**Background**

A university research group studies how long jointed bodies swim and push their way past obstacles. It needs a tethered underwater snake robot for inspection experiments in indoor fresh-water tanks. The robot swims by passing a wave down its body and looks ahead with a camera. The group builds two a year for its own use, in a university mechanical workshop with an electronics bench.

**Goals**

- Swim at 0.15 m/s or more, with a sideways wave of 30° at the joints, up to 20° of steering on top and a period of 4 s. It must also dive and lift its head.
- Run for an hour at a stretch in water of up to 25 °C.
- Turn every joint at least 80° each way, and give 2.3 N m at any joint for 10 s.
- Report each joint's angle, and the forces and moments across it.
- Send a live forward picture, lit by the robot itself.
- After trimming, float within 0.1 kg of neutral and lie level within 10°.
- Report a leak, and keep it from flooding the whole robot.
- Leave no open gaps at the joints that could catch cords or fingers.

**Constraints**

- Depth 5 m (0.5 bar), protection IP68.
- At most 2.1 m long without the tether and 10 kg. When straight it must pass a round opening of 130 mm.
- Supply from the group's power box: 35 V, 25 A. The robot may draw 770 W at most. Control is by CAN bus. It works up to 12 m from the box.
- If it fails, it is hauled in by its tether.
- A failed joint must be replaceable in the laboratory with hand tools.
- This is a premium instrument: good data come before price.
- There is no budget for moulds or dies, and two people assemble it by hand.

## Design

**What the wave and the depth ask**

A 30° sine with a period of 4 s peaks at 30 × 2π / 4 = 47°/s, which is slow for a servo. Torque and heat are harder. I estimate that swimming asks at most 0.9 N m of a joint as a root mean square, still to be tested; pushing asks 2.3 N m for 10 s. Near neutral buoyancy the joints bear drag and no weight.

**Eighteen equal joints, turned in pairs**

Sideways joints alone can't dive. Joints with two crossing axes would shorten the body, but nothing else can sit where the axes cross, so both servos would have to drive in from the neighbours, and the cables would bend two ways at one point. I use one-axis modules, each turned 90° from the last. Nine yaw joints at 40° of phase carry one full wave, and nine pitch joints lie between them. At 90 mm a module, the length is 90 (head) + 7 + 40 (neck) + 1,620 + 61 (tail) = 1,818 mm, or 1,852 mm with the tether's boot.

**Dry boxes under a cloth**

A watertight skin over open modules would flood everything through one cut. So each module is its own sealed box, 70 mm square, and the skin only closes the gaps. Moulded bellows would need a mould. A coated cloth sleeve with two tucks at each joint needs none. Round the outside of a 90° bend the cloth needs about 90 + 36 × π/2 = 147 mm, and each joint has 150 mm.

Housing and fork are PA12, printed from powder, which suits 36 a year of such hollow shapes. Seal faces are milled and the pores are sealed. At 0.5 bar the 2.5 mm floor, 66 mm wide, sees about 0.38 × 0.05 × 66² / 2.5² = 13 MPa, against about 48 MPa for printed PA12; the rise at its openings and creep are still to be worked out. Lip seals close both shaft exits, a soft gasket the cover, and an O-ring each flange.

**Keeping body loads off the servo**

The servo gives 2.9 N m at stall and 60° in 0.14 s. If it sat on the joint axis, a neighbour's 2.8 N m could bend its hollow spline at 2,800 / 13.1 = 214 MPa, and a lip seal can't run on a spline. So the servo stands 25 mm aside and drives a separate shaft through an equal pair of gears, module 1.25 with 20 teeth. The tooth force is 2,900 / 12.5 = 232 N. That gives about 900 MPa on the flanks, so the gears are 420 stainless at 50 HRC.

An idler pin plugs into the drive shaft, so that both turn as one in two 12 x 21 x 5 bearings, 30 mm apart. A neighbour's peak puts 2,800 / 30 = 93 N on each, and the gears add under 300 N to the upper one, against a static rating near 1 kN.

**Feeling the forces**

Servo current would show torque only, blurred by gear friction. Instead, servo and bearings hang together on an aluminium 7075 frame with four gauged beams of 3 x 6 mm. Under a neighbour's 2.8 N m each beam takes 2,800 / (2 × 10) = 140 N. Over 12 mm of free length that is 140 × 6 / 18 = 47 MPa, or 0.065% strain: a clear signal far below yield at 500 MPa. A magnet on the drive shaft gives the joint's angle.

**Heat out, current through**

For lasting loads the controller allows 4.7 W in the servo. A soft pad leads it to a post on the aluminium cover, whose skirts touch the wet cloth. At an estimated 4.5 K/W the case runs 21 K over the water, or 46 °C.

Slip rings at 18 joints would add wear and noise to the signals. A cable through the shaft would take the place of the pin's stem and the end screws. The cable lies instead as a clock spring of one and a half turns in the idler arm, and only bends. Its supply cores of 1.5 mm² bear 24 A, barely over the 22 A I expect, so their heat in the coil is to be tested and the power box's fuse must suit them. At each flange three 9 A spring pins a pole make the contact.

**Floating level**

Pieces, wiring and weights sum to 8.24 kg, for a nominal 8 kg. The solids and closed boxes displace 7.74 litres. The coil pockets and the slits under the cloth add an estimated 0.54 to 0.63, so the surplus is 0.04 to 0.13 kg. Foam floats lie on every arm except those on the belly. Steel weights of 14 g fill 20 of 36 seats; the 16 free ones can take 0.22 kg more. A thin hose draws the air out of the sleeve, so that displacement doesn't change with depth.

**Head and tail**

The printed head holds the camera, four red lamps and two steel bars against its lift. In the tail the tether's aramid braid is tied to a steel pin, so the cable's copper bears no pull. A leak probe lies in a pocket on the tail's belly side, below the supply's joints.

**Putting it together and taking it apart**

Frame, servo, gears, bearings and carrier board are built on the bench and lowered into the housing. The cover closes the module, which is then leak-tested. Each fork is screwed to the flange ahead, the cable is coiled, the module is set in and the drive arm closes the fork. This starts at the finished head and neck. The tail with its tether follows, and the sleeve comes last.

To replace a joint, the sleeve comes off, and this joint and the next one aft are opened to reach the flange screws. Fork and module leave together, joined by their cable.

**Against the brief**

- Swimming speed: to be tested; I estimate 0.2 m/s. The wave's speed and angles are met: 47°/s of the servo's 60 / 0.14 / 2 = 214°/s at half its stall torque, and 30 + 20 = 50° of 90°. Diving and lifting the head, by the pitch joints, are to be tested.
- An hour at 25 °C: to be tested; the servo's lasting 1.1 N m stands against the estimated 0.9.
- Travel: met, 90° each way against 80°. The limits are in software.
- 2.3 N m for 10 s: peak torque is 2.8 N m; the winding's heat is to be tested.
- Angle and forces: both are sensed; the force sensor is to be calibrated in each closed module.
- Picture and light: fitted, range to be tested. Red light fades quickly in water.
- Neutral within 0.1 kg: to be tested in the tank. Level: to be tested; about 1° across and 4° along by calculation.
- Leaks: to be tested. Each module is closed by itself and has two probes, and the head has one. Water in the tail or at a flange could short the common supply, so the tail has a probe as well, and two bare tracks run round the edge of each flange board. Whichever side is down, 0.05 + 0.9 = 0.95 mm of water bridges them, and the nearest supply joint lies 13.05 - 10.7 = 2.35 mm up. With the body on end, though, water reaches both at once, and the cut must be proved in that position too. The power box reads tracks and tail probe on the head's leak line. Before release this sensing must be shown to cut the supply there, and until then the robot stays out of the tank.
- Gaps: none is open, as the sleeve runs from cuff to cuff. Whether its tucks catch a cord, or a closing joint pinches a finger through it, is to be tested.
- 5 m and IP68: to be tested, module by module.
- Length: met, 1.85 of 2.1 m. Opening: met, about 112 of 130 mm over the folds. Mass: met, 8.24 of 10 kg.
- Power: 18 stalled servos take 18 × 4 × 7.4 = 533 W. With losses I expect 22 A × 35 V = 770 W, right at the limit and to be measured; if it is more, the controllers must allow less current. CAN: met, with a controller card in each module.
- Distance: met, with 15 m of tether for 12 m. Hauling in: to be tested; braid and pin take the cable's pull, but it also runs through the joints.
- Replacement with hand tools: met, though the sleeve must come off.
- Cost: not costed.

Some weak spots stay open. If the sleeve floods, the robot is 0.5 kg heavy and must be hauled in. The tail's probe warns in time only with the belly down and the tail near level. If the tail points steeply up, as in a dive or when hauled in, or lies on its side, water in it reaches the supply's joints first, and only the power box's fuse is left to cut the supply. So these joints must be potted before release. The idler arm is only 1.2 mm thick under the coil, and its strength has yet to be calculated. A neighbour's peak torque may shift the shaft by an estimated 0.19 mm in seals that grip 0.3 mm; if they leak under it at 0.5 bar, the frame must be made stiffer. There are no brakes, so the joints are held only under power. In air a joint lifts three modules (1.8 N m) but not four (3.1 N m), so the robot is carried with support along its length.

design.py (build123d, millimetres) builds the pieces and their assembly, and ends with product, the parts list, where each made piece names the folder of its shop programs. Its other words: bodies: what moves as one, the first standing still; joins: how the copies of a body hold; joints: a tree, each at 0 in the pose drawn; couples: gears, screws, belts and cables; cables: drawn only; order: each copy with the way it comes from, and how far; show: about six seconds of the product at work; slings: cloth or cord fast to two bodies; bends: pressed aside as the other moves; yearly: how many are made in a year; spec: the ratings, loads, sizes and flows of such a product; drives: what moves each axis; tools: tool points with their payload; balances: it walks, flies, swims or balances. Part 1 of 3:

FILE: design.py
"""Tethered underwater snake robot: 18 sealed servo modules, yaw and pitch in turn, in a cloth sleeve, with a camera head."""

import math

from build123d import *


# ---------------------------------------------------------------- chain
MODULES, PITCH, SIDE, CORNER = 18, 90, 70, 5
END = PITCH / 2  # from a joint's axis to either flange face
TRAVEL = 90  # each way from straight
POSE = [40, 20, 15, 0, -15, 0, -30, 0, -30, 0, -25, 0, -25, 0, -40, -20, -25, 0]  # J1 (yaw, behind the head) to J18 (pitch)
MIDDLE, HEADING, AXIS_HEIGHT = 9, 142, 119.2
LOOK = (55, 25)

# ---------------------------------------------------------------- module: Z is the joint axis, +X points to the tail
WALL, THIN_WALL, BACK_WALL, FLOOR_Z, BACK_X = 3, 2, 2.5, -26, 37.5  # the rim, flanks and nose, floor and back
FLANGE_T, LIP_T = 9, 3.5
COVER_Z, COVER_T, COVER_LIP, LIP_Z, COVER_POCKET_R, COVER_POCKET_H = 27, 2, 1.5, 24, 27.5, 0.8  # at 5 m the cover sags 0.3 of the 1.3 mm over the gear guard
# The servo's heat goes through a soft pad into a post of the cover, and through the cover's two skirts, which the sleeve lies on, into the water.
POST_D, POST_Y, HEAT_PAD_T, HEAT_PAD_GAP, SKIRT_T, SKIRT_ROOM = 14, -13.2, 1.5, 1.1, 1.4, 1.5  # the pad is a thousand times softer than the sensor's beams
GUARD_T, GUARD_GAP, GUARD_UNDER = 0.9, 0.75, 0.5  # the gear guard's wall, and its gaps to the teeth and to the cover, too narrow for a lead
GUARD_KEY_D = 2.8  # the 2 mm key passes its wall to the servo's screws
GASKET_T, GASKET_SQUEEZE, STOP_D, STOP_ANGLE, STOP_X = 2, 0.45, 4.4, 21, (20, 33)  # rim, stops and lip are milled, so the squeeze holds within 0.2
GASKET_RELIEF = 0.9  # between the cover's lip and its skirts the gasket is so much narrower, which leaves it room to bulge
BOSS_D, BOSS_H, NOSE_BOSS_ANGLE, SIDE_BOSS_X, BACK_BOSS_Y, MOUTH_R = 7.2, 9, 35, 12, 25, 1.6
PLAY, PILOT_PLAY = 0.25, 0.03  # a side, between sintered faces and between milled ones
LEAD_IN = 0.4
BOLT_SQUARE, SPIGOT_D, SPIGOT_H, OPENING_D = 40, 30, 3, 23  # the flange that all modules share
DOWEL_D, DOWEL_H, DOWEL_AT = 5, 2.5, 27  # clocks each module 90 degrees on
AIR_WAY = 2.5  # grooves that lead the sleeve's air past each flange to the tail
FLANGE_GRIP, INSERT_D, INSERT_L, COVER_INSERT_D = 3.5, 4, 5, 3.5  # heat-set inserts, M3 in the flange and M2.5 under the cover
CORD, GROOVE_W, GROOVE_H = 2.5, 3.4, 2  # face O-rings, squeezed 20 per cent
FLANGE_RING, NECK_RING, HEAD_RING = 32, 40, 51  # bores of the O-rings
ARM_R, ARM_EDGE, ARM_CHAMFER, IDLER_ARM_T, DRIVE_ARM_T, DRIVE_ARM_W = 33, 3, 0.4, 8, 5, 30
ARM_SCREW_X, ARM_SCREW_Y, ARM_PILOT_D, ARM_PILOT_L = -41, 10.5, 2.4, 12  # for 3 mm thread-forming screws
ARM_HOLE_D, ARM_HOLE_X = 20, -22  # lightening
SHAFT_D, COLLAR_D, COLLAR_H, SEAL_RAMP = 12, 14.5, 1, (0.45, 1.3)  # both shaft ends lead into their seals at 20 degrees
PIN_SEAT_H, PIN_BOSS_D, STEM_D, STEM_IN, SLIP = 5, 19, 8, 10, 0.02  # the idler pin's stem stands in the drive shaft, 8 H7/g6
PIN_FOOT_D, PIN_SQUARE, PIN_SQUARE_H, PIN_SQUARE_PLAY = 11, 8, 2, 0.1  # its foot stands in 11 H7, and ends in a square that holds it against its screw
SHAFT_HOLLOW_D, SHAFT_HOLLOW_Z, SHAFT_EDGE = 7.8, 21.5, 0.3  # the drive shaft is hollow up into its gear
MAGNET_OD, MAGNET_ID, MAGNET_H, MAGNET_SHOULDER_D, SHAFT_LOW = 20, 10, 3, 11.5, 1.5  # ring magnet of the angle sensor
SQUARE, SQUARE_R, SQUARE_H, SQUARE_DEPTH, SHAFT_TAP = 9, 2, 3.4, 3.1, 7
SEAL_OD, SEAL_W, SEAL_BOSS_D, SEAL_SHOULDER, SEAL_MOUTH, SEAL_GRIP = 20, 4, 23.6, 1, 16, 0.3  # shaft seal 12 x 20 x 4
BEARING_OD, BEARING_W, BEARING_FLANGE, BEARING_FLANGE_T = 21, 5, 23, 1.1  # F6801
JOURNAL_FIT, SEAL_FIT, FOOT_PIN_FIT = 0.01, 0.1, 0.05  # interference on the diameter
GEAR_MODULE, TEETH, GEAR_W, GEAR_Z, BACKLASH, GEAR_HRC = 1.25, 20, 5, 17, 0.08, 50  # equal pair, hardened and greased: 900 MPa on the flanks at stall
GEAR_HOLES, GEAR_HOLE_D, GEAR_HOLE_AT = 6, 3.2, 6  # lightening
HUB_D, LOWER_BEARING_Z, FRAME_T, CRADLE_T = 24, -19, 6, 5
BEAM_W, BEAM_X, BEAM_SPAN, BAR_X, CRADLE_X, CRADLE_Y = 3, 3, 10, 8.7, 31.5, 27.4  # the beams stand wide apart, so that the next joint's torque can't tilt the shaft off its seals' lips
FOOT_X, FOOT_Y, FOOT_SCREW_X, FOOT_SCREW_Y, INSIDE_R, BEAM_ROOT_R = -15, 24.5, (-8.5, 1.6), 27.4, 2.1, 2.5
FOOT_PIN_D, FOOT_PIN_L, FOOT_PIN_Y = 2.5, 8, 29  # ISO 2338 dowels put the bearings in line with the seals
GAUGE_Y, GAUGE_PITCH, GAUGE_L, GAUGE_T = 18.5, 3.4, 1.6, 0.15  # grids at a beam's middle, where it only stretches, and near both roots, where it bends in opposite ways
BOARD_T, CARRIER_W, CARRIER_H, CARRIER_X = 1.6, 52, 44.6, -16
CARRIER_SCREW_Y, CARRIER_HOLE_D, LUG_Y = 22.5, 2.2, 19.5  # two M2 hold the carrier on lugs of the sensor frame's feet, level with the angle sensor
CARD_W, CARD_L, CARD_ROWS, CARD_LIFT, CARD_AT = 26, 18, 15.24, 2.5, (0, 13)
# The carrier's sockets: y, z of the top, and width, length and height with the plug in. The servo's faces aft, below the frame; the others face the housing's mouth
BUS_SOCKET, SERVO_SOCKET, GAUGE_SOCKET = (-19, 18, 11.9, 9.6, 4.8), (18.5, -4.5, 6, 13.5, 14), (18.8, 21, 10, 6.3, 2.9)
PEG_D, PEG_AT = 1.3, (1.34, 1.25)  # the Nano-Fit socket's peg, from its middle
PROBE, PROBE_X = (14, 6, 1.5), 26.5  # leak probes
CORE_D, WIRE_PITCH, WIRE_BEND, WAY_W, WAY_H = 2.2, 2.3, 9, 3, 5  # the jumper's three strands, the bend of the middle one, and their groove
COIL_ROOM_R, COIL_FLOOR, COIL_FEED_R, HORN_GAP = 30.5, 1.2, 20, 0.8  # the pocket in the idler arm where the jumper lies coiled, and the running gap between its floor and the horn
HORN_Y, HORN_X, HORN_L, HORN_W, HORN_BEND_X = -14.3, 8.5, 20.5, 7, 5  # where it enters the housing's floor; up to the bend the horn grips it, so that no flexing reaches the resin
RESIN_T, WELL_H = 1.2, 3.5  # resin round and between the strands, in a well on the floor
LEAD_D, LEAD_PITCH = 1.5, 1.7  # leads inside a module
DISC_D, DISC_LEDGE, CONTACTS, CONTACT_PITCH = 26, 1.3, (4, 3), 4  # flange board, and the spring pins and targets on it
DISC_FLAT, DISC_CORNER, DISC_PLAY = 11.5, 2.2, 0.05  # a flat on the board and in its milled seat clocks it within 2 degrees, one way only
TARGET_H, SPRING_PIN_H, SPRING_BLOCK_H = 1.5, 5, 3  # the pins are 6 high when free
CORE_HOLE, TAP_HOLE_X, TAP_HOLE_Y, PROBE_HOLE_X, SOLDER_H = (5, 8.2), 3.8, -8, 9.2, 1.2  # on the flange board
TRACKS, TRACK_W, TRACK_T = (0.3, 0.9), 0.3, 0.1  # two bare gilt tracks, so far inside its edge, sense a leak at the flange
WEIGHT, WEIGHT_Y = (15, 30, 4), 25.5  # trim weight of 14 g, with a seat on each side of every yoke
PAIRED, SINGLE = (0, 6, 10, 16), (2, 4, 12)  # the yaw modules with two weights, and those with one, which takes out the list
FLOAT_W, FLOAT_T, FLOAT_HOLE_D, FLOAT_END = 54, 6, 7.5, 44.5  # a float lies on every arm but those on the belly

# standard-size servo: 40 x 20 case, lugs on 49.5 x 10, 25-tooth spline of 5.9 mm
SERVO_L, SERVO_W, SERVO_UP, SERVO_DOWN, SERVO_R = 40.4, 20, 10, 26.7, 2
SERVO_EARS, SERVO_EAR_T, SERVO_HOLES, SERVO_Y = 54.5, 2.5, (49.5, 10), 10.1
SERVO_COLLAR_D, SERVO_COLLAR_H, SERVO_LEAD_UP = 13, 1.6, 4
SPLINE_D, SPLINE_ROOT, SPLINE_TEETH, SPLINE_H = 5.9, 5.3, 25, 3.8

# ---------------------------------------------------------------- head: +X forward from the back plate; neck and tail
HEAD_ROWS = [(0, 31, 31, 0.4), (12, 33, 33.5, 1.5), (26, 33.5, 34.5, 2.5), (45, 29.5, 32.5, 2.5), (62, 23, 28, 2), (77, 15.5, 22.5, 1.2), (88, 9, 17.5, 0.5)]  # x, half width, half height, crown of the facets
NOSE_X, LAMP_Z, POD_D, LENS_BOSS_D = 90, 15, 14, 18
LAMP_PORT_D, LENS_PORT_D, PANE_T = 10, 14, 2
CHEEK_FROM, CHEEK_L, CHEEK_H, CHEEK_R, CHEEK_Y, CHEEK_SLOPE, CHEEK_LEDGE = 16, 48, 34, 8, 33.3, 13.5, 2.5
HEAD_BACK_T, HEAD_MOUTH, HEAD_BOLTS, LAMP_BORE, CAMERA_D, CAMERA_L = 5, 48, 51, 7, 12, 22
LIGHT_BOARD_L, LIGHT_BOARD_H, LIGHT_BOARD_X, LIGHT_BOARD_Y, CAMERA_NOTCH = 66, 44, 2.2, 4.6, (12, 15)
LIGHT_SOCKET, CAMERA_SOCKET, PROBE_SOCKET = (10, 0), (42, 0), (12, -15)  # on the light board
HEAD_PROBE = (24, -2.6, -29.5)  # on a pad in the head's floor
HEAD_WEIGHT, HEAD_WEIGHT_AT, HEAD_WEIGHT_SEAT = (42, 12, 16), (28, 13.6, -25), 2  # a bar of 65 g on each side of the floor takes up the head's lift
PLATE_W, PLATE_T, PLATE_R = 62, 7, 3
PILOT_H, NECK_SEAT, PLATE_HOLE, NECK_SCREW_R, NECK_BORE = 2, 1, 22, 16, 36
BARREL_D, NECK_L, TAIL_L, END_PLATE_W, END_PLATE_T, END_PLATE_R = 50, 40, 61, 52, 6, 6
GLAND_D, GLAND_PITCH, GLAND_THREAD, GLAND_TAP = 16, 1.5, 15, 17  # M16 x 1.5
VENT_D, VENT_PITCH, VENT_AT, VENT_INSERT_D, VENT_INSERT_L = 6, 1, 13.5, 7, 12  # M6, in a heat-set insert
DUCT_D, ANCHOR_D, ANCHOR_L, ANCHOR_AT, TETHER_CORE_D = 3, 4, 22, 26, 3.2  # the tether's aramid braid is tied round an ISO 2338 pin
TAIL_PROBE_AT = 12  # from the flange face to the middle of the tail's leak probe, which lies flush in the chamber's belly side (+Z)
TETHER_D, HOSE_D, BINDING_D, BOOT_L = 9, 6, 17, 34
TETHER_TURN, HOSE_TURN = (122, 723, 31, 7, 5), (112, 728, 19, 22, 12)  # centre, radius, heights going in and out
TETHER_LAY = [(-393, 757), (-554, 763), (-649, 752), (-702, 708), (-719, 620), (-730, 523), (-722, 399), (-698, 314), (-658, 204), (-662, 105)]
HOSE_SHORTCUT, BOUND_AT = [(-554, 757), (-614, 734), (-665, 681), (-703, 615), (-725, 523)], (0, 5)

# ---------------------------------------------------------------- sleeve
SLEEVE_FLAT, SLEEVE_CORNER, FULLNESS = 41.5, 49.3, 60  # the cloth's eight sides lie on the floats and across the corners: 298 round a body of 290, and 314 at mid joint, where the knee takes 310 at 90 degrees
DENT = (1, 17, 33, END)  # from a joint's axis: where the cloth begins to sink on the open sides, lies on the cover's skirts, leaves them and has risen again
CUT_LENGTH = 150  # of cloth from flange to flange, all the way round; the outside of a joint takes 147 at 90 degrees
TUCK_AT, TUCK_WAVE = 39, 7  # the tucks' edges from the axis, and how far they wander
TUCK_GAP, SINK = 0.7, 5  # the gap between layers, and the length over which a fold dies out
ROUND = [0, 8, 16, 24, 29, 33, 36, 39, 42, 45, 48, 51, 54, 57, 61, 66, 74, 82]  # points of a quarter section, closest at the corner
CLOTH = 0.5
LAP = 8  # the pitch panels reach this far past the flange faces, over the ends of the yaw panels
# A fold: place along the panel (-1 to 1), slant, height, half width, where it lies round the section, how far round it runs.
FOLDS = [
    [(-0.05, -0.4, 3, 3, 100, 60), (0.25, 0.5, 2, 3, 170, 40), (0.05, -0.4, 3, 3, 270, 60)],
    [(0.15, 0.55, 3, 3, 55, 55), (0, 0.3, 2, 3, 180, 45), (-0.15, 0.55, 3, 3, 305, 55)],
    [(-0.2, 0.7, 3, 3, 60, 60), (0.1, 0, 2, 3, 170, 40), (0.2, 0.7, 3, 3, 300, 60)],
]
PANELS = {  # bend, folds, whether it lies over its neighbours
    "Sleeve panel A": (0, 0, True), "Sleeve panel C": (20, 1, True), "Sleeve panel D": (15, 1, False),
    "Sleeve panel E": (25, 2, False), "Sleeve panel F": (30, 0, False), "Sleeve panel G": (40, 1, False),
}
NECK_CUFF, TAIL_CUFF = (-5, 16, 35, 39.5, 0.35), (-8, 9, 45, 54.5, 0)  # from the flange face: skirt, shoulder, seat, lip; slant of the shoulder
CUFF_GRIP = 0.12  # the stretched rubber squeezes its seat

# ---------------------------------------------------------------- sizes that follow
HALF = SIDE / 2
ALL_ROUND = [90 * k + a for k in range(4) for a in ROUND]
ROOM = HALF - WALL
BASE_X = FLANGE_T - END  # inner face of the yoke's base
END_X = TAIL_L - END  # back of the tail
RIM_Z = COVER_Z - GASKET_T + GASKET_SQUEEZE
COVER_X, COVER_TOP = END - LIP_T - PLAY, COVER_Z + COVER_T
ARM_Z, IDLER_Z = HALF - DRIVE_ARM_T, IDLER_ARM_T - HALF
CENTRES = GEAR_MODULE * TEETH
SERVO_X = math.sqrt(CENTRES**2 - SERVO_Y**2)
SPLINE_TOP = SERVO_UP + SERVO_COLLAR_H + SPLINE_H
SERVO_TOP = CRADLE_T + SERVO_UP
POST_Z, SKIRT_Y = SERVO_TOP + HEAT_PAD_GAP, HALF + PLAY + SKIRT_T  # post and skirts end in one plane
FLOOR = FLOOR_Z + BACK_WALL
BEAM_MID = BEAM_X - BEAM_SPAN / 2
LUG_X = 2 * BEAM_MID - BAR_X  # the back of the carrier's lugs
WINDOW_X = SERVO_X - SERVO_W / 2 - 0.2  # where the cradle's arms begin
SPLINE_DEPTH = CRADLE_T + SPLINE_TOP - GEAR_Z
UPPER_BEARING_Z = GEAR_Z - COLLAR_H
HUB_LOW, HUB_HIGH = LOWER_BEARING_Z + BEARING_FLANGE_T, UPPER_BEARING_Z - BEARING_FLANGE_T
JOURNAL_LOW, SHAFT_TOP = UPPER_BEARING_Z - BEARING_W, ARM_Z + SQUARE_DEPTH
PIN_LOW, PIN_TOP, STEM_TOP = IDLER_Z - PIN_SEAT_H, LOWER_BEARING_Z + BEARING_W, SHAFT_LOW + STEM_IN
LOWER_SEAT_Z, UPPER_SEAT_Z = FLOOR_Z + SEAL_SHOULDER + SEAL_W, COVER_TOP - SEAL_SHOULDER - SEAL_W  # mouths of the seals' seats
COIL_LOW, COIL_R = COIL_FLOOR - HALF, COIL_ROOM_R - WAY_W / 2 - 0.1
HORN_LOW = COIL_LOW + HORN_GAP
COIL_Z, WAY_X, BAND = (HORN_LOW + FLOOR_Z) / 2, BASE_X - WAY_H + WAY_W / 2, FLOOR_Z - COIL_LOW  # the middle strand's height and its place in the yoke's base; the room of all three
SOCKET_AT = BACK_X - END + DISC_LEDGE + BOARD_T  # faces of the two flange boards, aft of the flange face
PLUG_AT = SOCKET_AT + TARGET_H + SPRING_PIN_H
STRAND_BEND, WELL_Z = WIRE_BEND - WIRE_PITCH, FLOOR + WELL_H
RISERS = {n: HORN_BEND_X - STRAND_BEND + (n - 1) * (CORE_D + RESIN_T) for n in (-1, 0, 1)}  # x of the lower, middle and upper strand in the well
BOSS_AT = HALF - BOSS_D / 2
BOSSES = [(x, side * y) for x, y in ((-BOSS_AT * math.cos(math.radians(NOSE_BOSS_ANGLE)), BOSS_AT * math.sin(math.radians(NOSE_BOSS_ANGLE))), (SIDE_BOSS_X, BOSS_AT), (COVER_X - BOSS_D / 2, BACK_BOSS_Y)) for side in (1, -1)] + [(COVER_X - BOSS_D / 2, 0)]
FOOT_SCREWS = [(x, side * FOOT_SCREW_Y) for side in (1, -1) for x in FOOT_SCREW_X]
FOOT_PINS = [(sum(FOOT_SCREW_X) / 2, side * FOOT_PIN_Y) for side in (1, -1)]
SERVO_SCREWS = [(SERVO_X + a * SERVO_HOLES[1] / 2, b * SERVO_HOLES[0] / 2) for a, b in ((1, 1), (-1, 1), (-1, -1), (1, -1))]
ARM_SCREWS = [(ARM_SCREW_X, side * ARM_SCREW_Y) for side in (1, -1)]
CARRIER_SCREWS = [(side * CARRIER_SCREW_Y, FRAME_T / 2) for side in (1, -1)]
HEAD_WEIGHTS = [(HEAD_WEIGHT_AT[0], side * HEAD_WEIGHT_AT[1], HEAD_WEIGHT_AT[2]) for side in (1, -1)]
UP, DOWN = (Align.CENTER, Align.CENTER, Align.MIN), (Align.CENTER, Align.CENTER, Align.MAX)


def corners(square):
    return [(a * square / 2, b * square / 2) for a, b in ((1, 1), (-1, 1), (-1, -1), (1, -1))]


def polar(radius, degrees):
    return radius * math.cos(math.radians(degrees)), radius * math.sin(math.radians(degrees))


NECK_SCREWS = [polar(NECK_SCREW_R, 45 + 90 * k) for k in range(4)]
STOPS = [(x, side * y) for x, y in (polar(ROOM, 180 - STOP_ANGLE), *((x, ROOM) for x in STOP_X)) for side in (1, -1)]


# ---------------------------------------------------------------- shared sketches and features
def turned(profile):
    """A solid of revolution about Z from (radius, z) corners."""
    with BuildPart() as piece:
        with BuildSketch(Plane.XZ):
            with BuildLine():
                Polyline(*profile, close=True)
            make_face()
        revolve(axis=Axis.Z)
    return piece.part


def seat(d, depth, through=0):
    """The room of a round seat below z = 0 with its lead-in, and a smaller bore beyond it."""
    beyond = [(through / 2, -depth), (through / 2, -depth - 10), (0, -depth - 10)] if through else [(0, -depth)]
    return turned([(0, 0), (d / 2 + LEAD_IN, 0), (d / 2, -LEAD_IN), (d / 2, -depth), *beyond])


def ring_groove(ring):
    return turned([(ring / 2 - 0.2, 0), (ring / 2 - 0.2, -GROOVE_H), (ring / 2 - 0.2 + GROOVE_W, -GROOVE_H), (ring / 2 - 0.2 + GROOVE_W, 0)])


def nose_outline(radius, back):
    with BuildSketch() as outline:
        with BuildLine():
            Polyline((0, radius), (back, radius), (back, -radius), (0, -radius))
            ThreePointArc((0, -radius), (-radius, 0), (0, radius))
        make_face()
    return outline.sketch


def mouth_outline(inset=0):
    """The housing's mouth, inside the wall and the cover's screw bosses."""
    with BuildSketch() as mouth:
        add(nose_outline(ROOM - inset, BACK_X - inset))
        with Locations(*BOSSES):
            Circle(BOSS_D / 2 + inset, mode=Mode.SUBTRACT)
        fillet([corner for corner in mouth.vertices() if abs(corner.X) > 1], MOUTH_R - inset)
    return mouth.sketch


def flange_outline():
    with BuildSketch() as outline:
        RectangleRounded(SIDE, SIDE, CORNER)
        with Locations(*corners(SIDE - CORNER * (2 - math.sqrt(2)))):
            Circle(AIR_WAY / 2, mode=Mode.SUBTRACT)
    return outline.sketch


def disc_outline(more=0.0):
    """The flange board, with its flat toward +X."""
    with BuildSketch() as outline:
        Circle(DISC_D / 2 + more)
        with Locations((DISC_FLAT + more, 0)):
            Rectangle(DISC_D, DISC_D, align=(Align.MIN, Align.CENTER), mode=Mode.SUBTRACT)
        fillet(outline.vertices().group_by(Axis.X)[-1], DISC_CORNER + more)
    return outline.sketch


def disc_seat(depth):
    """The room of a flange board's seat below z = 0, and the wire opening beyond its ledge."""
    with BuildPart() as room:
        extrude(disc_outline(DISC_PLAY), depth, dir=(0, 0, -1))
        extrude(disc_outline((OPENING_D - DISC_D) / 2), depth + FLANGE_T, dir=(0, 0, -1))
        Cone(DISC_D / 2 + DISC_PLAY, DISC_D / 2 + DISC_PLAY + LEAD_IN, LEAD_IN, align=DOWN)
    return room.part


def pin_square(more=0.0):
    with BuildSketch() as square:
        RectangleRounded(PIN_SQUARE + 2 * more, PIN_SQUARE + 2 * more, MOUTH_R + more)
    return square.sketch


def resin_room(inset=0.0):
    """The well, and the horn behind its grip, seen along Y."""
    back, front, low = RISERS[-1] - CORE_D / 2 - RESIN_T + inset, RISERS[1] + CORE_D / 2 + RESIN_T - inset, HORN_LOW
    with BuildSketch(Plane.XZ.offset(-HORN_Y)) as outline:
        Polygon((back, low), (HORN_BEND_X - inset, low), (HORN_BEND_X - inset, FLOOR_Z - inset), (front, FLOOR - inset), (front, WELL_Z), (back, WELL_Z), align=None)
    return outline.sketch


def socket_face():
    """What is cut from an aft flange: seats of the spigot and the flange board, wire opening, dowel hole and four insert holes."""
    face = Plane.YZ.offset(END)
    return [face * seat(SPIGOT_D, SPIGOT_H + PLAY), face * Location((0, 0, -SPIGOT_H - PLAY), (0, 0, 90)) * disc_seat(BOARD_T - SOCKET_AT - SPIGOT_H - PLAY),
            face * Pos(-DOWEL_AT, 0) * seat(DOWEL_D + 2 * PLAY, DOWEL_H + 0.5),
            *(face * Pos(*p) * Cylinder(INSERT_D / 2, INSERT_L + 1, align=DOWN, mode=Mode.PRIVATE) for p in corners(BOLT_SQUARE))]


def spigot_flange():
    """A forward flange: spigot, dowel, O-ring groove, the flange board's seat and four counterbored screw holes."""
    face = Plane((-END, 0, 0), x_dir=(0, 1, 0), z_dir=(-1, 0, 0))
    with BuildPart() as flange:
        with BuildSketch(face):
            add(flange_outline())
        extrude(amount=-FLANGE_T)
        for d, h, at in ((SPIGOT_D - 2 * DISC_PLAY, SPIGOT_H, 0), (DOWEL_D, DOWEL_H, -DOWEL_AT)):
            with Locations(face * Pos(0, at)):
                add(turned([(0, 0), (d / 2, 0), (d / 2, h - LEAD_IN), (d / 2 - LEAD_IN, h), (0, h)]))
        with Locations(face):
            add(ring_groove(FLANGE_RING), mode=Mode.SUBTRACT)
        with Locations(face.offset(SPIGOT_H)):
            add(disc_seat(SPIGOT_H + PLUG_AT + BOARD_T), mode=Mode.SUBTRACT)
        with Locations(Plane.YZ.offset(BASE_X)):
            with Locations(*corners(BOLT_SQUARE)):
                CounterBoreHole(1.7, 3.1, FLANGE_T - FLANGE_GRIP)
    return flange.part


def gear_outline():
    """Involute teeth at 20 degrees, one of them on +X."""
    pitch = GEAR_MODULE * TEETH / 2
    base, tip, root = pitch * math.cos(math.radians(20)), pitch + GEAR_MODULE, pitch - 1.25 * GEAR_MODULE
    involute = lambda r: math.tan(a := math.acos(min(base / r, 1))) - a
    half = lambda r: math.degrees((math.pi * GEAR_MODULE / 2 - BACKLASH) / (2 * pitch) + involute(pitch) - involute(r))
    with BuildSketch() as gear:
        with BuildLine():
            for k in range(TEETH):
                at = lambda r, side, on=0: polar(r, 360 * (k + on) / TEETH + side * half(r))
                for side in (-1, 1):
                    Line(at(root, side), at(base, side))
                    ThreePointArc(at(base, side), at(pitch, side), at(tip, side))
                RadiusArc(at(tip, -1), at(tip, 1), -tip)
                RadiusArc(at(root, 1), at(root, -1, 1), -root)
        make_face()
    return gear.sketch


def spline_corners(more=0.0):
    return [polar((SPLINE_ROOT if k % 2 else SPLINE_D) / 2 + more, 180 * k / SPLINE_TEETH) for k in range(2 * SPLINE_TEETH)]


# ---------------------------------------------------------------- the joint module's own pieces
def make_housing():
    # Sintered faces that are milled afterwards are drawn without their 0.3 mm of stock
    with BuildPart() as housing:
        with BuildSketch(Plane.XY.offset(FLOOR_Z)):
            add(nose_outline(HALF, END))
        extrude(amount=RIM_Z - FLOOR_Z)
        with BuildSketch(Plane.YZ.offset(END)):
            add(flange_outline())
        extrude(amount=-FLANGE_T)
        with Locations((END - LIP_T, 0, RIM_Z)):  # room for the cover
            Box(SIDE, 2 * SIDE, SIDE, align=(Align.MAX, Align.CENTER, Align.MIN), mode=Mode.SUBTRACT)
        with BuildSketch(Plane.XY.offset(FLOOR)) as room:
            add(nose_outline(HALF - THIN_WALL, END - BACK_WALL))
            fillet(room.vertices().group_by(Axis.X)[-1], MOUTH_R)
        extrude(amount=RIM_Z - BOSS_H - FLOOR, mode=Mode.SUBTRACT)
        with BuildSketch(Plane.YZ.offset(BACK_X)):  # bosses behind the spigot's seat, the dowel hole and the inserts
            Circle(SPIGOT_D / 2 + BACK_WALL)
            with Locations((-DOWEL_AT, 0), *corners(BOLT_SQUARE)):
                Circle(INSERT_D / 2 + BACK_WALL)
        extrude(amount=END - BACK_WALL - BACK_X)
        with BuildSketch(Plane.XY.offset(RIM_Z)):
            add(mouth_outline())
        extrude(amount=-BOSS_H, mode=Mode.SUBTRACT)
        with BuildSketch(Plane.XY.offset(LIP_Z)):  # stops that set the gasket's squeeze, and the upper leak probe's pad
            with Locations(*STOPS):
                Circle(STOP_D / 2)
            with Locations((PROBE_X, ROOM)):
                Rectangle(PROBE[1], STOP_D)
        extrude(amount=RIM_Z - BOSS_H - LIP_Z)
        with BuildSketch(Plane.XY.offset(FLOOR)):  # ledges for the sensor frame's feet
            with Locations((FOOT_X, 0)):
                Rectangle(BEAM_X + BEAM_W / 2 - FOOT_X, SIDE, align=(Align.MIN, Align.CENTER))
            Rectangle(SIDE, 2 * FOOT_Y, mode=Mode.SUBTRACT)
            add(nose_outline(HALF - THIN_WALL / 2, BACK_X), mode=Mode.INTERSECT)
        extrude(amount=-FLOOR)
        with BuildSketch(Plane.XY.offset(FLOOR)):  # below its screws each ledge stands on two ribs
            with Locations((FOOT_X + THIN_WALL, 0)):
                Rectangle(BEAM_X + BEAM_W / 2 - FOOT_X - 2 * THIN_WALL, SIDE, align=(Align.MIN, Align.CENTER))
            add(nose_outline(HALF - THIN_WALL, BACK_X), mode=Mode.INTERSECT)
        extrude(amount=-FLOOR - BOSS_H - THIN_WALL, mode=Mode.SUBTRACT)
        with BuildSketch(Plane.XY.offset(WELL_Z)):  # the horn holds the coil's inner end, and goes on above the floor as the resin's well
            with Locations((HORN_X - HORN_L / 2, HORN_Y)):
                RectangleRounded(HORN_L, HORN_W, THIN_WALL)
        extrude(amount=HORN_LOW - WELL_Z)
        extrude(resin_room(), CORE_D / 2 + RESIN_T, both=True, mode=Mode.SUBTRACT)
        with Locations((HORN_X, HORN_Y, FLOOR_Z)):  # the grip
            Box(HORN_X, CORE_D, BAND, align=(Align.MAX, Align.CENTER, Align.MAX), mode=Mode.SUBTRACT)
        with Locations((0, 0, LOWER_SEAT_Z)):
            Cylinder(SEAL_BOSS_D / 2, SEAL_W, align=DOWN)
            add(seat(SEAL_OD - SEAL_FIT, SEAL_W, SEAL_MOUTH), mode=Mode.SUBTRACT)
        with Locations(*[(x, y, RIM_Z) for x, y in BOSSES]):
            Cylinder(COVER_INSERT_D / 2, INSERT_L + 1.5, align=DOWN, mode=Mode.SUBTRACT)
        with Locations(*FOOT_SCREWS):
            Cylinder(1, BOSS_H, align=DOWN, mode=Mode.SUBTRACT)  # pilots for 2.5 mm thread-forming screws
        with Locations(*FOOT_PINS):
            Cylinder((FOOT_PIN_D - FOOT_PIN_FIT) / 2, FOOT_PIN_L / 2 + 1, align=DOWN, mode=Mode.SUBTRACT)
        for cut in socket_face():
            add(cut, mode=Mode.SUBTRACT)
    return housing.part


def cover_outline():
    return Pos(SKIRT_Y - HALF, 0) * nose_outline(SKIRT_Y, COVER_X + HALF - SKIRT_Y)


def cover_lip():
    with BuildSketch() as lip:
        add(mouth_outline(PILOT_PLAY))
        add(nose_outline(ROOM - COVER_LIP, END), mode=Mode.SUBTRACT)
    return lip.sketch


def cover_pocket():
    """Lightens the cover inside its gasket, but leaves it whole from the heat post to the nearer skirt."""
    with BuildSketch() as pocket:
        add(nose_outline(COVER_POCKET_R, COVER_X - BOSS_D - PLAY))
        with Locations((SERVO_X - POST_D / 2 + HALF, POST_Y + POST_D / 2 - HALF)):
            RectangleRounded(SIDE + 1, SIDE + 1, (POST_D + 1) / 2, mode=Mode.SUBTRACT)
        fillet([corner for corner in pocket.vertices() if corner.X > ROOM or (corner.X > 1 and corner.Y < 1 - COVER_POCKET_R)], 2 * MOUTH_R)
        Circle(SEAL_BOSS_D / 2, mode=Mode.SUBTRACT)
    return pocket.sketch


def make_cover():
    with BuildPart() as cover:
        with BuildSketch(Plane.XY.offset(COVER_Z)):
            add(cover_outline())
        extrude(amount=COVER_T)
        chamfer(cover.faces().sort_by(Axis.Z)[-1].edges(), LEAD_IN)
        with BuildSketch(Plane.XY.offset(COVER_Z)):  # the lip is the pilot in the housing's milled mouth
            add(cover_lip())
        extrude(amount=LIP_Z - COVER_Z)
        with BuildSketch(Plane.XY.offset(COVER_Z)):  # heat post and skirts
            with Locations((SERVO_X, POST_Y)):
                Circle(POST_D / 2)
            with Locations(*[(COVER_X, side * (SKIRT_Y - SKIRT_T / 2)) for side in (1, -1)]):
                Rectangle(COVER_X + HALF - SKIRT_Y, SKIRT_T, align=(Align.MAX, Align.CENTER))
        extrude(amount=POST_Z - COVER_Z)
        with BuildSketch(Plane.XY.offset(COVER_Z)):
            add(cover_pocket())
        extrude(amount=COVER_POCKET_H, mode=Mode.SUBTRACT)
        with Locations(Location((0, 0, UPPER_SEAT_Z), (180, 0, 0))):
            Cylinder(SEAL_BOSS_D / 2, SEAL_W, align=DOWN)
            add(seat(SEAL_OD - SEAL_FIT, SEAL_W, SEAL_MOUTH), mode=Mode.SUBTRACT)
        with Locations(*[(x, y, COVER_TOP) for x, y in BOSSES]):
            CounterSinkHole(1.45, 2.8, counter_sink_angle=90)  # ISO 10642 M2.5
    return cover.part


def guard_outline(more):
    """So far outside both gears and the heat post. Toward the tail the housing's own bosses close it, toward the nose the carrier and its bus socket."""
    radius = CENTRES / 2 + GEAR_MODULE + more
    with BuildSketch() as outline:
        with Locations((0, 0), (SERVO_X, SERVO_Y)):
            Circle(radius)
        Rectangle(-CARRIER_X - GUARD_GAP, 2 * radius, align=(Align.MAX, Align.CENTER))
        with Locations((SERVO_X, POST_Y)):
            Circle(POST_D / 2 + more)
        with Locations((COVER_X - BOSS_D - GUARD_GAP, 0)):
            Rectangle(SIDE, SIDE, align=(Align.MIN, Align.CENTER), mode=Mode.SUBTRACT)
        with Locations((CARRIER_X + GUARD_GAP, 0)):
            Rectangle(SIDE, SIDE, align=(Align.MAX, Align.CENTER), mode=Mode.SUBTRACT)
        with Locations((CARRIER_X + BUS_SOCKET[-1] + GUARD_GAP, 0)):
            Rectangle(SIDE, SIDE, align=(Align.MAX, Align.MAX), mode=Mode.SUBTRACT)
    return outline.sketch


def make_gear_guard():
    """A tray that keeps the leads off the teeth and the heat pad, and the grease in. It is bonded on the servo, located by its collar and the upper bearing's flange, and captive under the gears.
    Its front is a fork, which clears the controller card's pins, and lets it slide out aft with the servo while the shaft stays in its bonded bearings."""
    with BuildPart() as guard:
        with BuildSketch(Plane.XY.offset(SERVO_TOP)):
            add(guard_outline(GUARD_GAP + GUARD_T))
        extrude(amount=COVER_Z - GUARD_UNDER - SERVO_TOP)
        with BuildSketch(Plane.XY.offset(SERVO_TOP + GUARD_T)):
            add(guard_outline(GUARD_GAP))
        extrude(amount=COVER_Z, mode=Mode.SUBTRACT)
        with BuildSketch(Plane.XY.offset(SERVO_TOP)):
            for centre, radius in (((0, 0), BEARING_FLANGE / 2 + PLAY), ((SERVO_X, SERVO_Y), SERVO_COLLAR_D / 2 + PLAY), ((SERVO_X, POST_Y), POST_D / 2 + GUARD_GAP)):
                with Locations(centre):
                    Circle(radius)
            Rectangle(SIDE, BEARING_FLANGE + 2 * PLAY, align=(Align.MAX, Align.CENTER))
        extrude(amount=GUARD_T, mode=Mode.SUBTRACT)
        with Locations(*SERVO_SCREWS):
            Hole(GUARD_KEY_D / 2)
    return guard.part


def make_cover_gasket():
    with BuildPart() as gasket:
        with BuildSketch():
            add(nose_outline(HALF, COVER_X))
            add(mouth_outline(), mode=Mode.SUBTRACT)
            with Locations(*BOSSES):
                Circle(1.4, mode=Mode.SUBTRACT)
            Rectangle(PITCH, SIDE - 2 * GASKET_RELIEF, mode=Mode.INTERSECT)
        extrude(amount=GASKET_T)
    return gasket.part


def make_yoke():
    with BuildPart() as yoke:
        with BuildSketch(Plane.XY.offset(-HALF)):
            add(nose_outline(ARM_R, -BASE_X), rotation=180)
        extrude(amount=IDLER_ARM_T)
        fillet(yoke.faces().sort_by(Axis.Z)[0].edges().sort_by(Axis.X)[1:], ARM_EDGE)
        add(spigot_flange())
        with Locations((ARM_SCREW_X, 0, ARM_Z)):  # slot for the drive arm
            Box(2 * FLANGE_T, DRIVE_ARM_W + 2 * PILOT_PLAY, 2 * DRIVE_ARM_T, align=UP, mode=Mode.SUBTRACT)
        with Locations((BASE_X, 0, ARM_Z)):  # room for the cover's skirts at the ends of the travel
            Box(2 * SKIRT_ROOM, SIDE, ARM_Z - WEIGHT[1] / 2 - PLAY, align=DOWN, mode=Mode.SUBTRACT)
        with Locations(*[(x, y, ARM_Z) for x, y in ARM_SCREWS]):
            Cylinder(ARM_PILOT_D / 2, ARM_PILOT_L, align=DOWN, mode=Mode.SUBTRACT)
        with BuildSketch(Plane.YZ.offset(BASE_X)):  # the jumper's groove down the base
            with BuildLine():
                FilletPolyline((0, 0), (0, COIL_Z), (WIRE_BEND + 1, COIL_Z), radius=WIRE_BEND)
            trace(line_width=BAND)
        extrude(amount=-WAY_H, mode=Mode.SUBTRACT)
        with BuildSketch(Plane.XY.offset(COIL_LOW)):  # its channel into the coil's pocket
            with BuildLine():
                FilletPolyline((WAY_X, 0), (WAY_X, COIL_R), (0, COIL_R), radius=COIL_FEED_R)
            trace(line_width=WAY_W)
            Circle(COIL_ROOM_R)
            Circle(PIN_BOSS_D / 2, mode=Mode.SUBTRACT)
        extrude(amount=BAND, mode=Mode.SUBTRACT)
        with Locations((0, 0, IDLER_Z)):
            add(seat(PIN_FOOT_D, PIN_SEAT_H - PIN_SQUARE_H), mode=Mode.SUBTRACT)
        with BuildSketch(Plane.XY.offset(PIN_LOW)):
            add(pin_square(PIN_SQUARE_PLAY))
        extrude(amount=PIN_SQUARE_H, mode=Mode.SUBTRACT)
        with Locations(Location((0, 0, -HALF), (180, 0, 0))):
            CounterSinkHole(1.7, 3.4, depth=IDLER_ARM_T, counter_sink_angle=90)  # ISO 10642 M3
        with BuildSketch(Plane.YZ.offset(BASE_X)):  # seats of the trim weights
            with Locations((WEIGHT_Y, 0), (-WEIGHT_Y, 0)):
                Rectangle(WEIGHT[0] + 2 * PLAY, WEIGHT[1] + 2 * PLAY)
        extrude(amount=-WEIGHT[2], mode=Mode.SUBTRACT)
        with Locations(*[Plane.YZ.offset(BASE_X) * Pos(side * WEIGHT_Y, 0) for side in (1, -1)]):
            Hole(1, FLANGE_T)  # pilots for 2.5 mm thread-forming screws
    return yoke.part


def make_trim_weight():
    with BuildPart() as weight:
        Box(*WEIGHT, align=DOWN)
        CounterSinkHole(1.4, 2.5, counter_sink_angle=90)
    return weight.part


def drive_arm_outline(more=0.0):
    return nose_outline(DRIVE_ARM_W / 2 + more, END).rotate(Axis.Z, 180)


def make_drive_arm():
    with BuildPart() as arm:
        with BuildSketch(Plane.XY.offset(ARM_Z)):
            add(drive_arm_outline())
        extrude(amount=DRIVE_ARM_T)
        chamfer(arm.faces().sort_by(Axis.Z)[-1].edges(), ARM_CHAMFER)
        with Locations((ARM_HOLE_X, 0, HALF)):
            Hole(ARM_HOLE_D / 2)
        with BuildSketch(Plane.XY.offset(ARM_Z)):  # takes the shaft's square
            RectangleRounded(SQUARE, SQUARE, SQUARE_R)
        extrude(amount=SQUARE_DEPTH, mode=Mode.SUBTRACT)
        with Locations((0, 0, HALF)):
            CounterSinkHole(1.7, 3.4, counter_sink_angle=90)  # ISO 10642 M3
            with Locations(*ARM_SCREWS):
                CounterSinkHole(1.7, 3, counter_sink_angle=90)
    return arm.part


def make_arm_float():
    """Fills the drive arm out to the fork's round outline"""
    with BuildPart() as piece:
        with BuildSketch():
            add(nose_outline(ARM_R, -BASE_X - PLAY), rotation=180)
            add(drive_arm_outline(SLIP), mode=Mode.SUBTRACT)
        extrude(amount=DRIVE_ARM_T)
    return piece.part


def make_float():
    with BuildPart() as piece:
        with BuildSketch() as outline:
            add(nose_outline(FLOAT_W / 2, FLOAT_END), rotation=180)
            fillet(outline.vertices().group_by(Axis.X)[0], CORNER)
            Circle(FLOAT_HOLE_D / 2, mode=Mode.SUBTRACT)  # the arm's screws pass here
            with Locations(*[(x - FLOAT_HOLE_D / 2, y) for x, y in ARM_SCREWS]):
                SlotCenterToCenter(FLOAT_HOLE_D, FLOAT_HOLE_D, mode=Mode.SUBTRACT)
        extrude(amount=FLOAT_T)
    return piece.part


def frame_outline():
    """Hub and servo cradle hang on four thin beams between two feet, whose lugs hold the carrier board."""
    beam, wall, collar = BEAM_X + BEAM_W / 2, ROOM - 0.4, HUB_D / 2 + 0.5
    window_y, fore, crook = SERVO_L / 2 + 0.25, 2 * BEAM_MID - beam, FOOT_Y - INSIDE_R
    root, heel = (fore, math.sqrt(collar**2 - fore**2)), (CARRIER_X, math.sqrt(wall**2 - CARRIER_X**2))
    with BuildSketch() as outline:
        with BuildLine():
            Polyline((WINDOW_X, 0), (WINDOW_X, window_y), (CRADLE_X, window_y), (CRADLE_X, CRADLE_Y), (BAR_X, CRADLE_Y), (BAR_X, collar + 0.5))
            RadiusArc((BAR_X, collar + 0.5), (beam, collar + 0.5), (BAR_X - beam) / 2 + 1e-6)
            Polyline((beam, collar + 0.5), (beam, wall), (0, wall))
            RadiusArc((0, wall), heel, -wall)
            Polyline(heel, (CARRIER_X, LUG_Y), (LUG_X, LUG_Y), (LUG_X, crook))
            ThreePointArc((LUG_X, crook), ((LUG_X + fore) / 2, FOOT_Y), (fore, crook))
            Line((fore, crook), root)
            RadiusArc(root, (-collar, 0), -collar)
            Line((-collar, 0), (WINDOW_X, 0))
        make_face()
        fillet([outline.vertices().sort_by_distance((*p, 0))[0] for p in ((WINDOW_X, window_y), root)], INSIDE_R)
        with Locations((BEAM_MID, (collar + FOOT_Y) / 2)):
            RectangleRounded(BEAM_SPAN - BEAM_W, FOOT_Y - collar, BEAM_ROOT_R, mode=Mode.SUBTRACT)
        mirror(about=Plane.XZ)
    return outline.sketch


def make_sensor_frame():
    with BuildPart() as frame:
        extrude(frame_outline(), FRAME_T, dir=(0, 0, 1))
        with Locations((WINDOW_X, 0, CRADLE_T)):  # seat of the servo's lugs
            Box(SIDE, SIDE, FRAME_T, align=(Align.MIN, Align.CENTER, Align.MIN), mode=Mode.SUBTRACT)
        with Locations((0, 0, HUB_LOW)):
            Cylinder(HUB_D / 2, HUB_HIGH - HUB_LOW, align=UP)
        Hole((BEARING_OD + SLIP) / 2)  # one bore, 21 G7: both F6801 slide in with retaining compound
        chamfer([e for e in frame.edges().filter_by(GeomType.CIRCLE) if abs(e.radius - BEARING_OD / 2) < 0.1], 0.3)
        with Locations((0, 0, FRAME_T)):
            with Locations(*FOOT_PINS):
                Hole(FOOT_PIN_D / 2)  # H7
            with Locations(*SERVO_SCREWS):
                Hole(1.5)  # M3
            with Locations(*FOOT_SCREWS):
                CounterSinkHole(1.4, 2.5, counter_sink_angle=90)
        with BuildSketch(Plane.YZ.offset(CARRIER_X)):
            with Locations(*CARRIER_SCREWS):
                Circle(1)  # M2
        extrude(amount=LUG_X - CARRIER_X + INSIDE_R, mode=Mode.SUBTRACT)
    return frame.part


def make_drive_shaft():
    r, journal, collar, shoulder = SHAFT_D / 2, (SHAFT_D + JOURNAL_FIT) / 2, COLLAR_D / 2, SHAFT_TOP - SQUARE_H  # the journal is 12 k6, for the F6801
    hollow, bore, magnet, neck = SHAFT_HOLLOW_D / 2, STEM_D / 2, MAGNET_ID / 2 - SLIP, MAGNET_SHOULDER_D / 2
    with BuildPart() as shaft:
        add(turned([(0, SHAFT_HOLLOW_Z), (hollow, SHAFT_HOLLOW_Z), (hollow, STEM_TOP + 2), (bore, STEM_TOP + 2),
                    (bore, SHAFT_LOW + SHAFT_EDGE), (bore + SHAFT_EDGE, SHAFT_LOW), (magnet - SHAFT_EDGE, SHAFT_LOW), (magnet, SHAFT_LOW + SHAFT_EDGE),
                    (magnet, SHAFT_LOW + MAGNET_H), (neck, SHAFT_LOW + MAGNET_H), (neck, JOURNAL_LOW - LEAD_IN), (journal, JOURNAL_LOW), (journal, UPPER_BEARING_Z), (collar, UPPER_BEARING_Z),
                    (collar, GEAR_Z + GEAR_W), (r, GEAR_Z + GEAR_W), (r, shoulder - SEAL_RAMP[1]), (r - SEAL_RAMP[0], shoulder), (0, shoulder)]))
        with BuildSketch(Plane.XY.offset(GEAR_Z)):
            add(gear_outline())
            Circle(r, mode=Mode.SUBTRACT)
        extrude(amount=GEAR_W)
        with BuildSketch(Plane.XY.offset(SHAFT_TOP)):
            RectangleRounded(SQUARE - 0.04, SQUARE - 0.04, SQUARE_R)
        extrude(amount=-SQUARE_H)
        chamfer(shaft.faces().sort_by(Axis.Z)[-1].edges(), 0.3)
        with Locations((0, 0, SHAFT_TOP)):
            Cylinder(1.5, SHAFT_TAP, align=DOWN, mode=Mode.SUBTRACT)  # M3
            Cylinder(1.25, SHAFT_TAP + 2, align=DOWN, mode=Mode.SUBTRACT)
    return shaft.part


def make_idler_pin():
    """Screwed into the idler arm. Its stem makes one shaft with the drive shaft, so that the two bearings bear a tilt as a pair."""
    r, journal, stem, collar = (SHAFT_D - SLIP) / 2, (SHAFT_D + JOURNAL_FIT) / 2, (STEM_D - SLIP) / 2, COLLAR_D / 2
    foot, heel = (PIN_FOOT_D - SLIP) / 2, PIN_LOW + PIN_SQUARE_H + PIN_SQUARE_PLAY
    with BuildPart() as pin:
        with BuildSketch(Plane.XY.offset(PIN_LOW)):
            add(pin_square())
        extrude(amount=heel - PIN_LOW)
        chamfer(pin.faces().sort_by(Axis.Z)[0].edges(), SHAFT_EDGE)
        add(turned([(0, heel), (foot - SHAFT_EDGE, heel), (foot, heel + SHAFT_EDGE), (foot, IDLER_Z), (r, IDLER_Z + SEAL_RAMP[1]),
                    (r, LOWER_BEARING_Z - COLLAR_H), (collar, LOWER_BEARING_Z - COLLAR_H), (collar, LOWER_BEARING_Z),
                    (journal, LOWER_BEARING_Z), (journal, PIN_TOP - LEAD_IN), (journal - LEAD_IN, PIN_TOP), (stem, PIN_TOP), (stem, STEM_TOP - LEAD_IN), (stem - LEAD_IN, STEM_TOP), (0, STEM_TOP)]))
        with Locations((0, 0, PIN_LOW)):
            Cylinder(1.5, SHAFT_TAP, align=UP, mode=Mode.SUBTRACT)  # M3
            Cylinder(1.25, SHAFT_TAP + 2, align=UP, mode=Mode.SUBTRACT)
    return pin.part


def make_servo_gear():
    with BuildPart() as gear:
        extrude(gear_outline(), GEAR_W, dir=(0, 0, 1))
        with BuildSketch():
            Polygon(*spline_corners(0.02), align=None)  # 25-tooth servo spline
        extrude(amount=SPLINE_DEPTH, mode=Mode.SUBTRACT)
        Hole(1.7)
        with PolarLocations(GEAR_HOLE_AT, GEAR_HOLES):
            Hole(GEAR_HOLE_D / 2)
    return gear.part

def make_carrier_board():
    y, top, _, length, _ = SERVO_SOCKET
    with BuildPart() as board:
        with BuildSketch():
            RectangleRounded(CARRIER_W, CARRIER_H, 1)
            with Locations((PEG_AT[0] - y, top - length / 2 + PEG_AT[1])):
                Circle(PEG_D / 2, mode=Mode.SUBTRACT)
            with Locations(*CARRIER_SCREWS):
                Circle(CARRIER_HOLE_D / 2, mode=Mode.SUBTRACT)
        extrude(amount=BOARD_T)
    return board.part


def make_flange_board():
    with BuildPart() as board:
        extrude(disc_outline(), BOARD_T, dir=(0, 0, 1))
        with BuildSketch(Plane.XY.offset(BOARD_T)):  # leak tracks
            for inset in TRACKS:
                add(disc_outline(-inset))
                add(disc_outline(-inset - TRACK_W), mode=Mode.SUBTRACT)
        extrude(amount=TRACK_T)
    return board.part


# ---------------------------------------------------------------- head, neck and tail
def head_section(x, wide, high, crown):
    """Four crowned facets that meet in creases."""
    y, z = wide - crown, high - crown
    with BuildSketch(Plane.YZ.offset(x)) as section:
        with BuildLine():
            for side in (1, -1):
                ThreePointArc((side * y, -z), (side * wide, 0), (side * y, z))
                ThreePointArc((-y, side * z), (0, side * high), (y, side * z))
        make_face()
    return section.sketch


def cheek_outline(more=0.0):
    """A triangle with round corners that points forward."""
    with BuildSketch() as outline:
        Polygon((CHEEK_R, CHEEK_R - CHEEK_H / 2), (CHEEK_L - CHEEK_R, 0), (CHEEK_R, CHEEK_H / 2 - CHEEK_R), align=None)
        offset(amount=CHEEK_R + more)
    return outline.sketch


def cheek_plane(side):
    """The outer face of the left (1) or right (-1) cheek window."""
    along, across = polar(1, -CHEEK_SLOPE)
    return Plane((CHEEK_FROM, side * CHEEK_Y, 0), x_dir=(along, side * across, 0), z_dir=(-across, side * along, 0))


def make_head_shell():
    room_end = LIGHT_BOARD_X + LIGHT_BOARD_L + 0.2
    with BuildPart() as room:
        loft([head_section(x, wide - WALL - 0.2, high - WALL, crown) for x, wide, high, crown in HEAD_ROWS])
        with Locations((HEAD_BACK_T, 0, 0)):
            Box(room_end - HEAD_BACK_T, PITCH, PITCH, align=(Align.MIN, Align.CENTER, Align.CENTER), mode=Mode.INTERSECT)
        with BuildSketch(Plane.YZ):  # bosses for the inserts, and ribs that guide the light board
            with Locations(*corners(HEAD_BOLTS + 8)):
                Rectangle(16, 16)
        extrude(amount=HEAD_BACK_T + 4, mode=Mode.SUBTRACT)
        with BuildSketch(Plane.YZ):
            with Locations((LIGHT_BOARD_Y - BOARD_T / 2, 0)):
                Rectangle(BOARD_T + 4, PITCH)
            Rectangle(PITCH, LIGHT_BOARD_H - 3, mode=Mode.SUBTRACT)
        extrude(amount=NOSE_X, mode=Mode.SUBTRACT)
        with Locations(HEAD_PROBE):
            Box(PROBE[0], PROBE[1], 2 * WALL, align=DOWN, mode=Mode.SUBTRACT)
        with Locations(*HEAD_WEIGHTS):  # plinths of the weights
            with Locations((0, 0, HEAD_WEIGHT_SEAT)):
                Box(HEAD_WEIGHT[0] + WALL, HEAD_WEIGHT[1] + WALL, HEAD_WEIGHT[2], align=DOWN, mode=Mode.SUBTRACT)
        for side in (1, -1):  # ledges under the cheek windows
            extrude(cheek_plane(side).offset(5) * cheek_outline(2), 5 + PANE_T + 2.5, dir=-cheek_plane(side).z_dir, mode=Mode.SUBTRACT)
    with BuildPart() as shell:
        loft([head_section(*row) for row in HEAD_ROWS])
        with BuildSketch(Plane.YZ.offset(NOSE_X)):  # pods of the two nose lights, and the camera's boss between them
            with Locations((0, LAMP_Z), (0, -LAMP_Z)):
                Circle(POD_D / 2)
            Circle(LENS_BOSS_D / 2 - 0.3)
        extrude(amount=room_end - NOSE_X)
        add(room.part, mode=Mode.SUBTRACT)
        with Locations(*HEAD_WEIGHTS):
            Box(*(size + 2 * PLAY for size in HEAD_WEIGHT), align=UP, mode=Mode.SUBTRACT)
        with BuildSketch(Plane.YZ):
            Circle(HEAD_MOUTH / 2)
        extrude(amount=HEAD_BACK_T + 1, mode=Mode.SUBTRACT)
        with BuildSketch(Plane.YZ):
            with Locations((LIGHT_BOARD_Y - BOARD_T / 2, 0)):
                Rectangle(BOARD_T + 2 * PLAY, LIGHT_BOARD_H + 2 * PLAY)
        extrude(amount=room_end, mode=Mode.SUBTRACT)
        with BuildSketch(Plane.YZ):
            with Locations(*corners(HEAD_BOLTS)):
                Circle(INSERT_D / 2)
        extrude(amount=INSERT_L + 1.5, mode=Mode.SUBTRACT)
        for z, port, bore in ((0, LENS_PORT_D, CAMERA_D + 0.3), (LAMP_Z, LAMP_PORT_D, LAMP_BORE), (-LAMP_Z, LAMP_PORT_D, LAMP_BORE)):
            with Locations(Plane.YZ.offset(NOSE_X) * Pos(0, z)):
                CounterBoreHole(bore / 2, port / 2 + PLAY, PANE_T, depth=NOSE_X - room_end + 1)
        for side in (1, -1):
            floor = cheek_plane(side).offset(-PANE_T)
            extrude(floor * cheek_outline(PLAY), 10, dir=floor.z_dir, mode=Mode.SUBTRACT)
            extrude(floor * cheek_outline(-CHEEK_LEDGE), 4, dir=-floor.z_dir, mode=Mode.SUBTRACT)
    return shell.part


def make_head_weight():
    return make_block(*HEAD_WEIGHT)


def make_cheek_window():
    with BuildPart() as pane:
        extrude(cheek_outline(), PANE_T, dir=(0, 0, 1))
    return pane.part


def make_port(d):
    with BuildPart() as pane:
        Cylinder(d / 2, PANE_T, align=UP)
    return pane.part


def make_lamp_port():
    return make_port(LAMP_PORT_D)


def make_lens_port():
    return make_port(LENS_PORT_D)


def make_head_plate():
    """Z points forward; the head shell sits on z = 0."""
    with BuildPart() as plate:
        with BuildSketch():
            RectangleRounded(PLATE_W, PLATE_W, PLATE_R)
        extrude(amount=-PLATE_T)
        Cylinder(HEAD_MOUTH / 2 - PLAY, PILOT_H, align=UP)
        chamfer(plate.faces().sort_by(Axis.Z)[-1].edges(), LEAD_IN)
        add(ring_groove(HEAD_RING), mode=Mode.SUBTRACT)
        with Locations((0, 0, PILOT_H)):
            Hole(PLATE_HOLE / 2)
            with Locations(*NECK_SCREWS):
                CounterSinkHole(1.7, 3, counter_sink_angle=90)
        with Locations(Location((0, 0, -PLATE_T), (180, 0, 0))):
            Hole(BARREL_D / 2 + PLAY, NECK_SEAT)
            with Locations(*corners(HEAD_BOLTS)):
                CounterBoreHole(1.7, 3, 3.5)
    return plate.part


def make_light_board():
    with BuildPart() as board:
        with BuildSketch() as outline:
            Rectangle(LIGHT_BOARD_L, LIGHT_BOARD_H, align=(Align.MIN, Align.CENTER))
            with Locations((LIGHT_BOARD_L, 0)):
                Rectangle(2 * CAMERA_NOTCH[0], CAMERA_NOTCH[1], mode=Mode.SUBTRACT)
            fillet(outline.vertices(), 1)
        extrude(amount=BOARD_T)
    return board.part


def make_neck():
    """In a module's coordinates: it ends in the same flange as a housing."""
    front = END - NECK_L - NECK_SEAT
    face = Plane((front, 0, 0), x_dir=(0, 1, 0), z_dir=(-1, 0, 0))
    with BuildPart() as neck:
        with BuildSketch(Plane.YZ.offset(END)):
            add(flange_outline())
            with Locations(*corners(HEAD_BOLTS)):  # the head's screws and their key pass here
                Circle(3.1, mode=Mode.SUBTRACT)
        extrude(amount=BACK_X - END)
        with Locations(face):
            Cylinder(BARREL_D / 2, BACK_X - front, align=DOWN)
            chamfer(neck.faces().sort_by(Axis.X)[0].edges(), LEAD_IN)
            Cylinder(NECK_BORE / 2, BACK_X - front, align=DOWN, mode=Mode.SUBTRACT)
            add(ring_groove(NECK_RING), mode=Mode.SUBTRACT)
            with Locations(*NECK_SCREWS):
                Cylinder(3.5, 12, align=DOWN)
                Cylinder(1.2, 10, align=DOWN, mode=Mode.SUBTRACT)
        for cut in socket_face():
            add(cut, mode=Mode.SUBTRACT)
    return neck.part


def make_tail():
    """In a module's coordinates: it begins with the same flange as a yoke."""
    with BuildPart() as tail:
        add(spigot_flange())
        with BuildSketch(Plane.YZ.offset(END_X)):
            RectangleRounded(END_PLATE_W, END_PLATE_W, END_PLATE_R)
            with Locations(*corners(BOLT_SQUARE)):  # the flange's screws and their key pass here
                Circle(3.1, mode=Mode.SUBTRACT)
        extrude(amount=-END_PLATE_T)
        with Locations(Plane.YZ.offset(END_X)):
            Cylinder(BARREL_D / 2, END_X - BASE_X, align=DOWN)
            Hole((GLAND_D - GLAND_PITCH) / 2)  # sintered at the core size, and tapped M16 x 1.5
            with Locations((-VENT_AT, -VENT_AT)):  # the hose draws the air out of the sleeve through this duct
                Hole(VENT_INSERT_D / 2, VENT_INSERT_L + 1)
                Hole(DUCT_D / 2, END_X - BASE_X)
        with Locations(Plane.YZ.offset(-END)):
            Cylinder(OPENING_D / 2, ANCHOR_AT, align=UP, mode=Mode.SUBTRACT)
        with Locations((ANCHOR_AT - END, 0, 0)):  # the anchor pin lies across the chamber's floor
            Box(ANCHOR_D, ANCHOR_L + PLAY, ANCHOR_D + PLAY, mode=Mode.SUBTRACT)
        with Locations((TAIL_PROBE_AT - END, 0, 0)):  # pocket of the leak probe
            Box(PROBE[0] + 2 * PLAY, PROBE[1] + 2 * PLAY, OPENING_D / 2 + PROBE[2], align=UP, mode=Mode.SUBTRACT)
        with BuildSketch(Plane.YZ.offset(BASE_X)):  # the duct opens into a groove round the barrel's root, too narrow for the cuff to shut
            Circle(BARREL_D / 2 + 1)
            Circle(VENT_AT * math.sqrt(2), mode=Mode.SUBTRACT)
        extrude(amount=AIR_WAY, mode=Mode.SUBTRACT)
        with BuildSketch(Plane.YZ.offset(BASE_X)):  # and four more lead from there to the flange's corners
            with PolarLocations(BARREL_D / 2 - AIR_WAY, 4, 45):
                Rectangle(HALF, AIR_WAY - 0.5, align=(Align.MIN, Align.CENTER))
        extrude(amount=-AIR_WAY, mode=Mode.SUBTRACT)
    return tail.part


# ---------------------------------------------------------------- sleeve and cuffs
def eased(t):
    return (1 - math.cos(math.pi * max(0, min(1, t)))) / 2


def dent(station):
    start, down, up, stop = DENT
    return (SLEEVE_FLAT - SKIRT_Y - 0.1) * eased((station - start) / (down - start)) * eased((stop - station) / (stop - up))


def sleeve_radius(degrees, station=END):
    """A round-cornered octagon, so far from a joint's axis."""
    sides = (SLEEVE_FLAT - dent(station), SLEEVE_CORNER, SLEEVE_FLAT - dent(PITCH - station), SLEEVE_CORNER)
    return sum((math.cos(math.radians(degrees - 45 * n)) / side) ** FULLNESS for n, side in enumerate(sides)) ** (-1 / FULLNESS)


def innermost(name, a, x):
    """The point of a panel's innermost layer that lies a degrees round its section and x along it. The joint bends toward +Y."""
    cos, sin = polar(1, PANELS[name][0] / 2)
    ease = max(FLOAT_W / 2 * sin, 1)
    away = abs(x) if abs(x) > ease else (x * x + ease * ease) / (2 * ease)
    y, z = polar(sleeve_radius(a), a)
    for _ in range(3):
        y, z = polar(sleeve_radius(a, (away + y * sin) / cos), a)
    return Vector(x, (away * sin + y) / cos, z)


def cloth_at(name, a, x, out):
    point = innermost(name, a, x)
    return point + (innermost(name, a + 0.1, x) - point).cross(innermost(name, a, x + 0.1) - point).normalized() * out
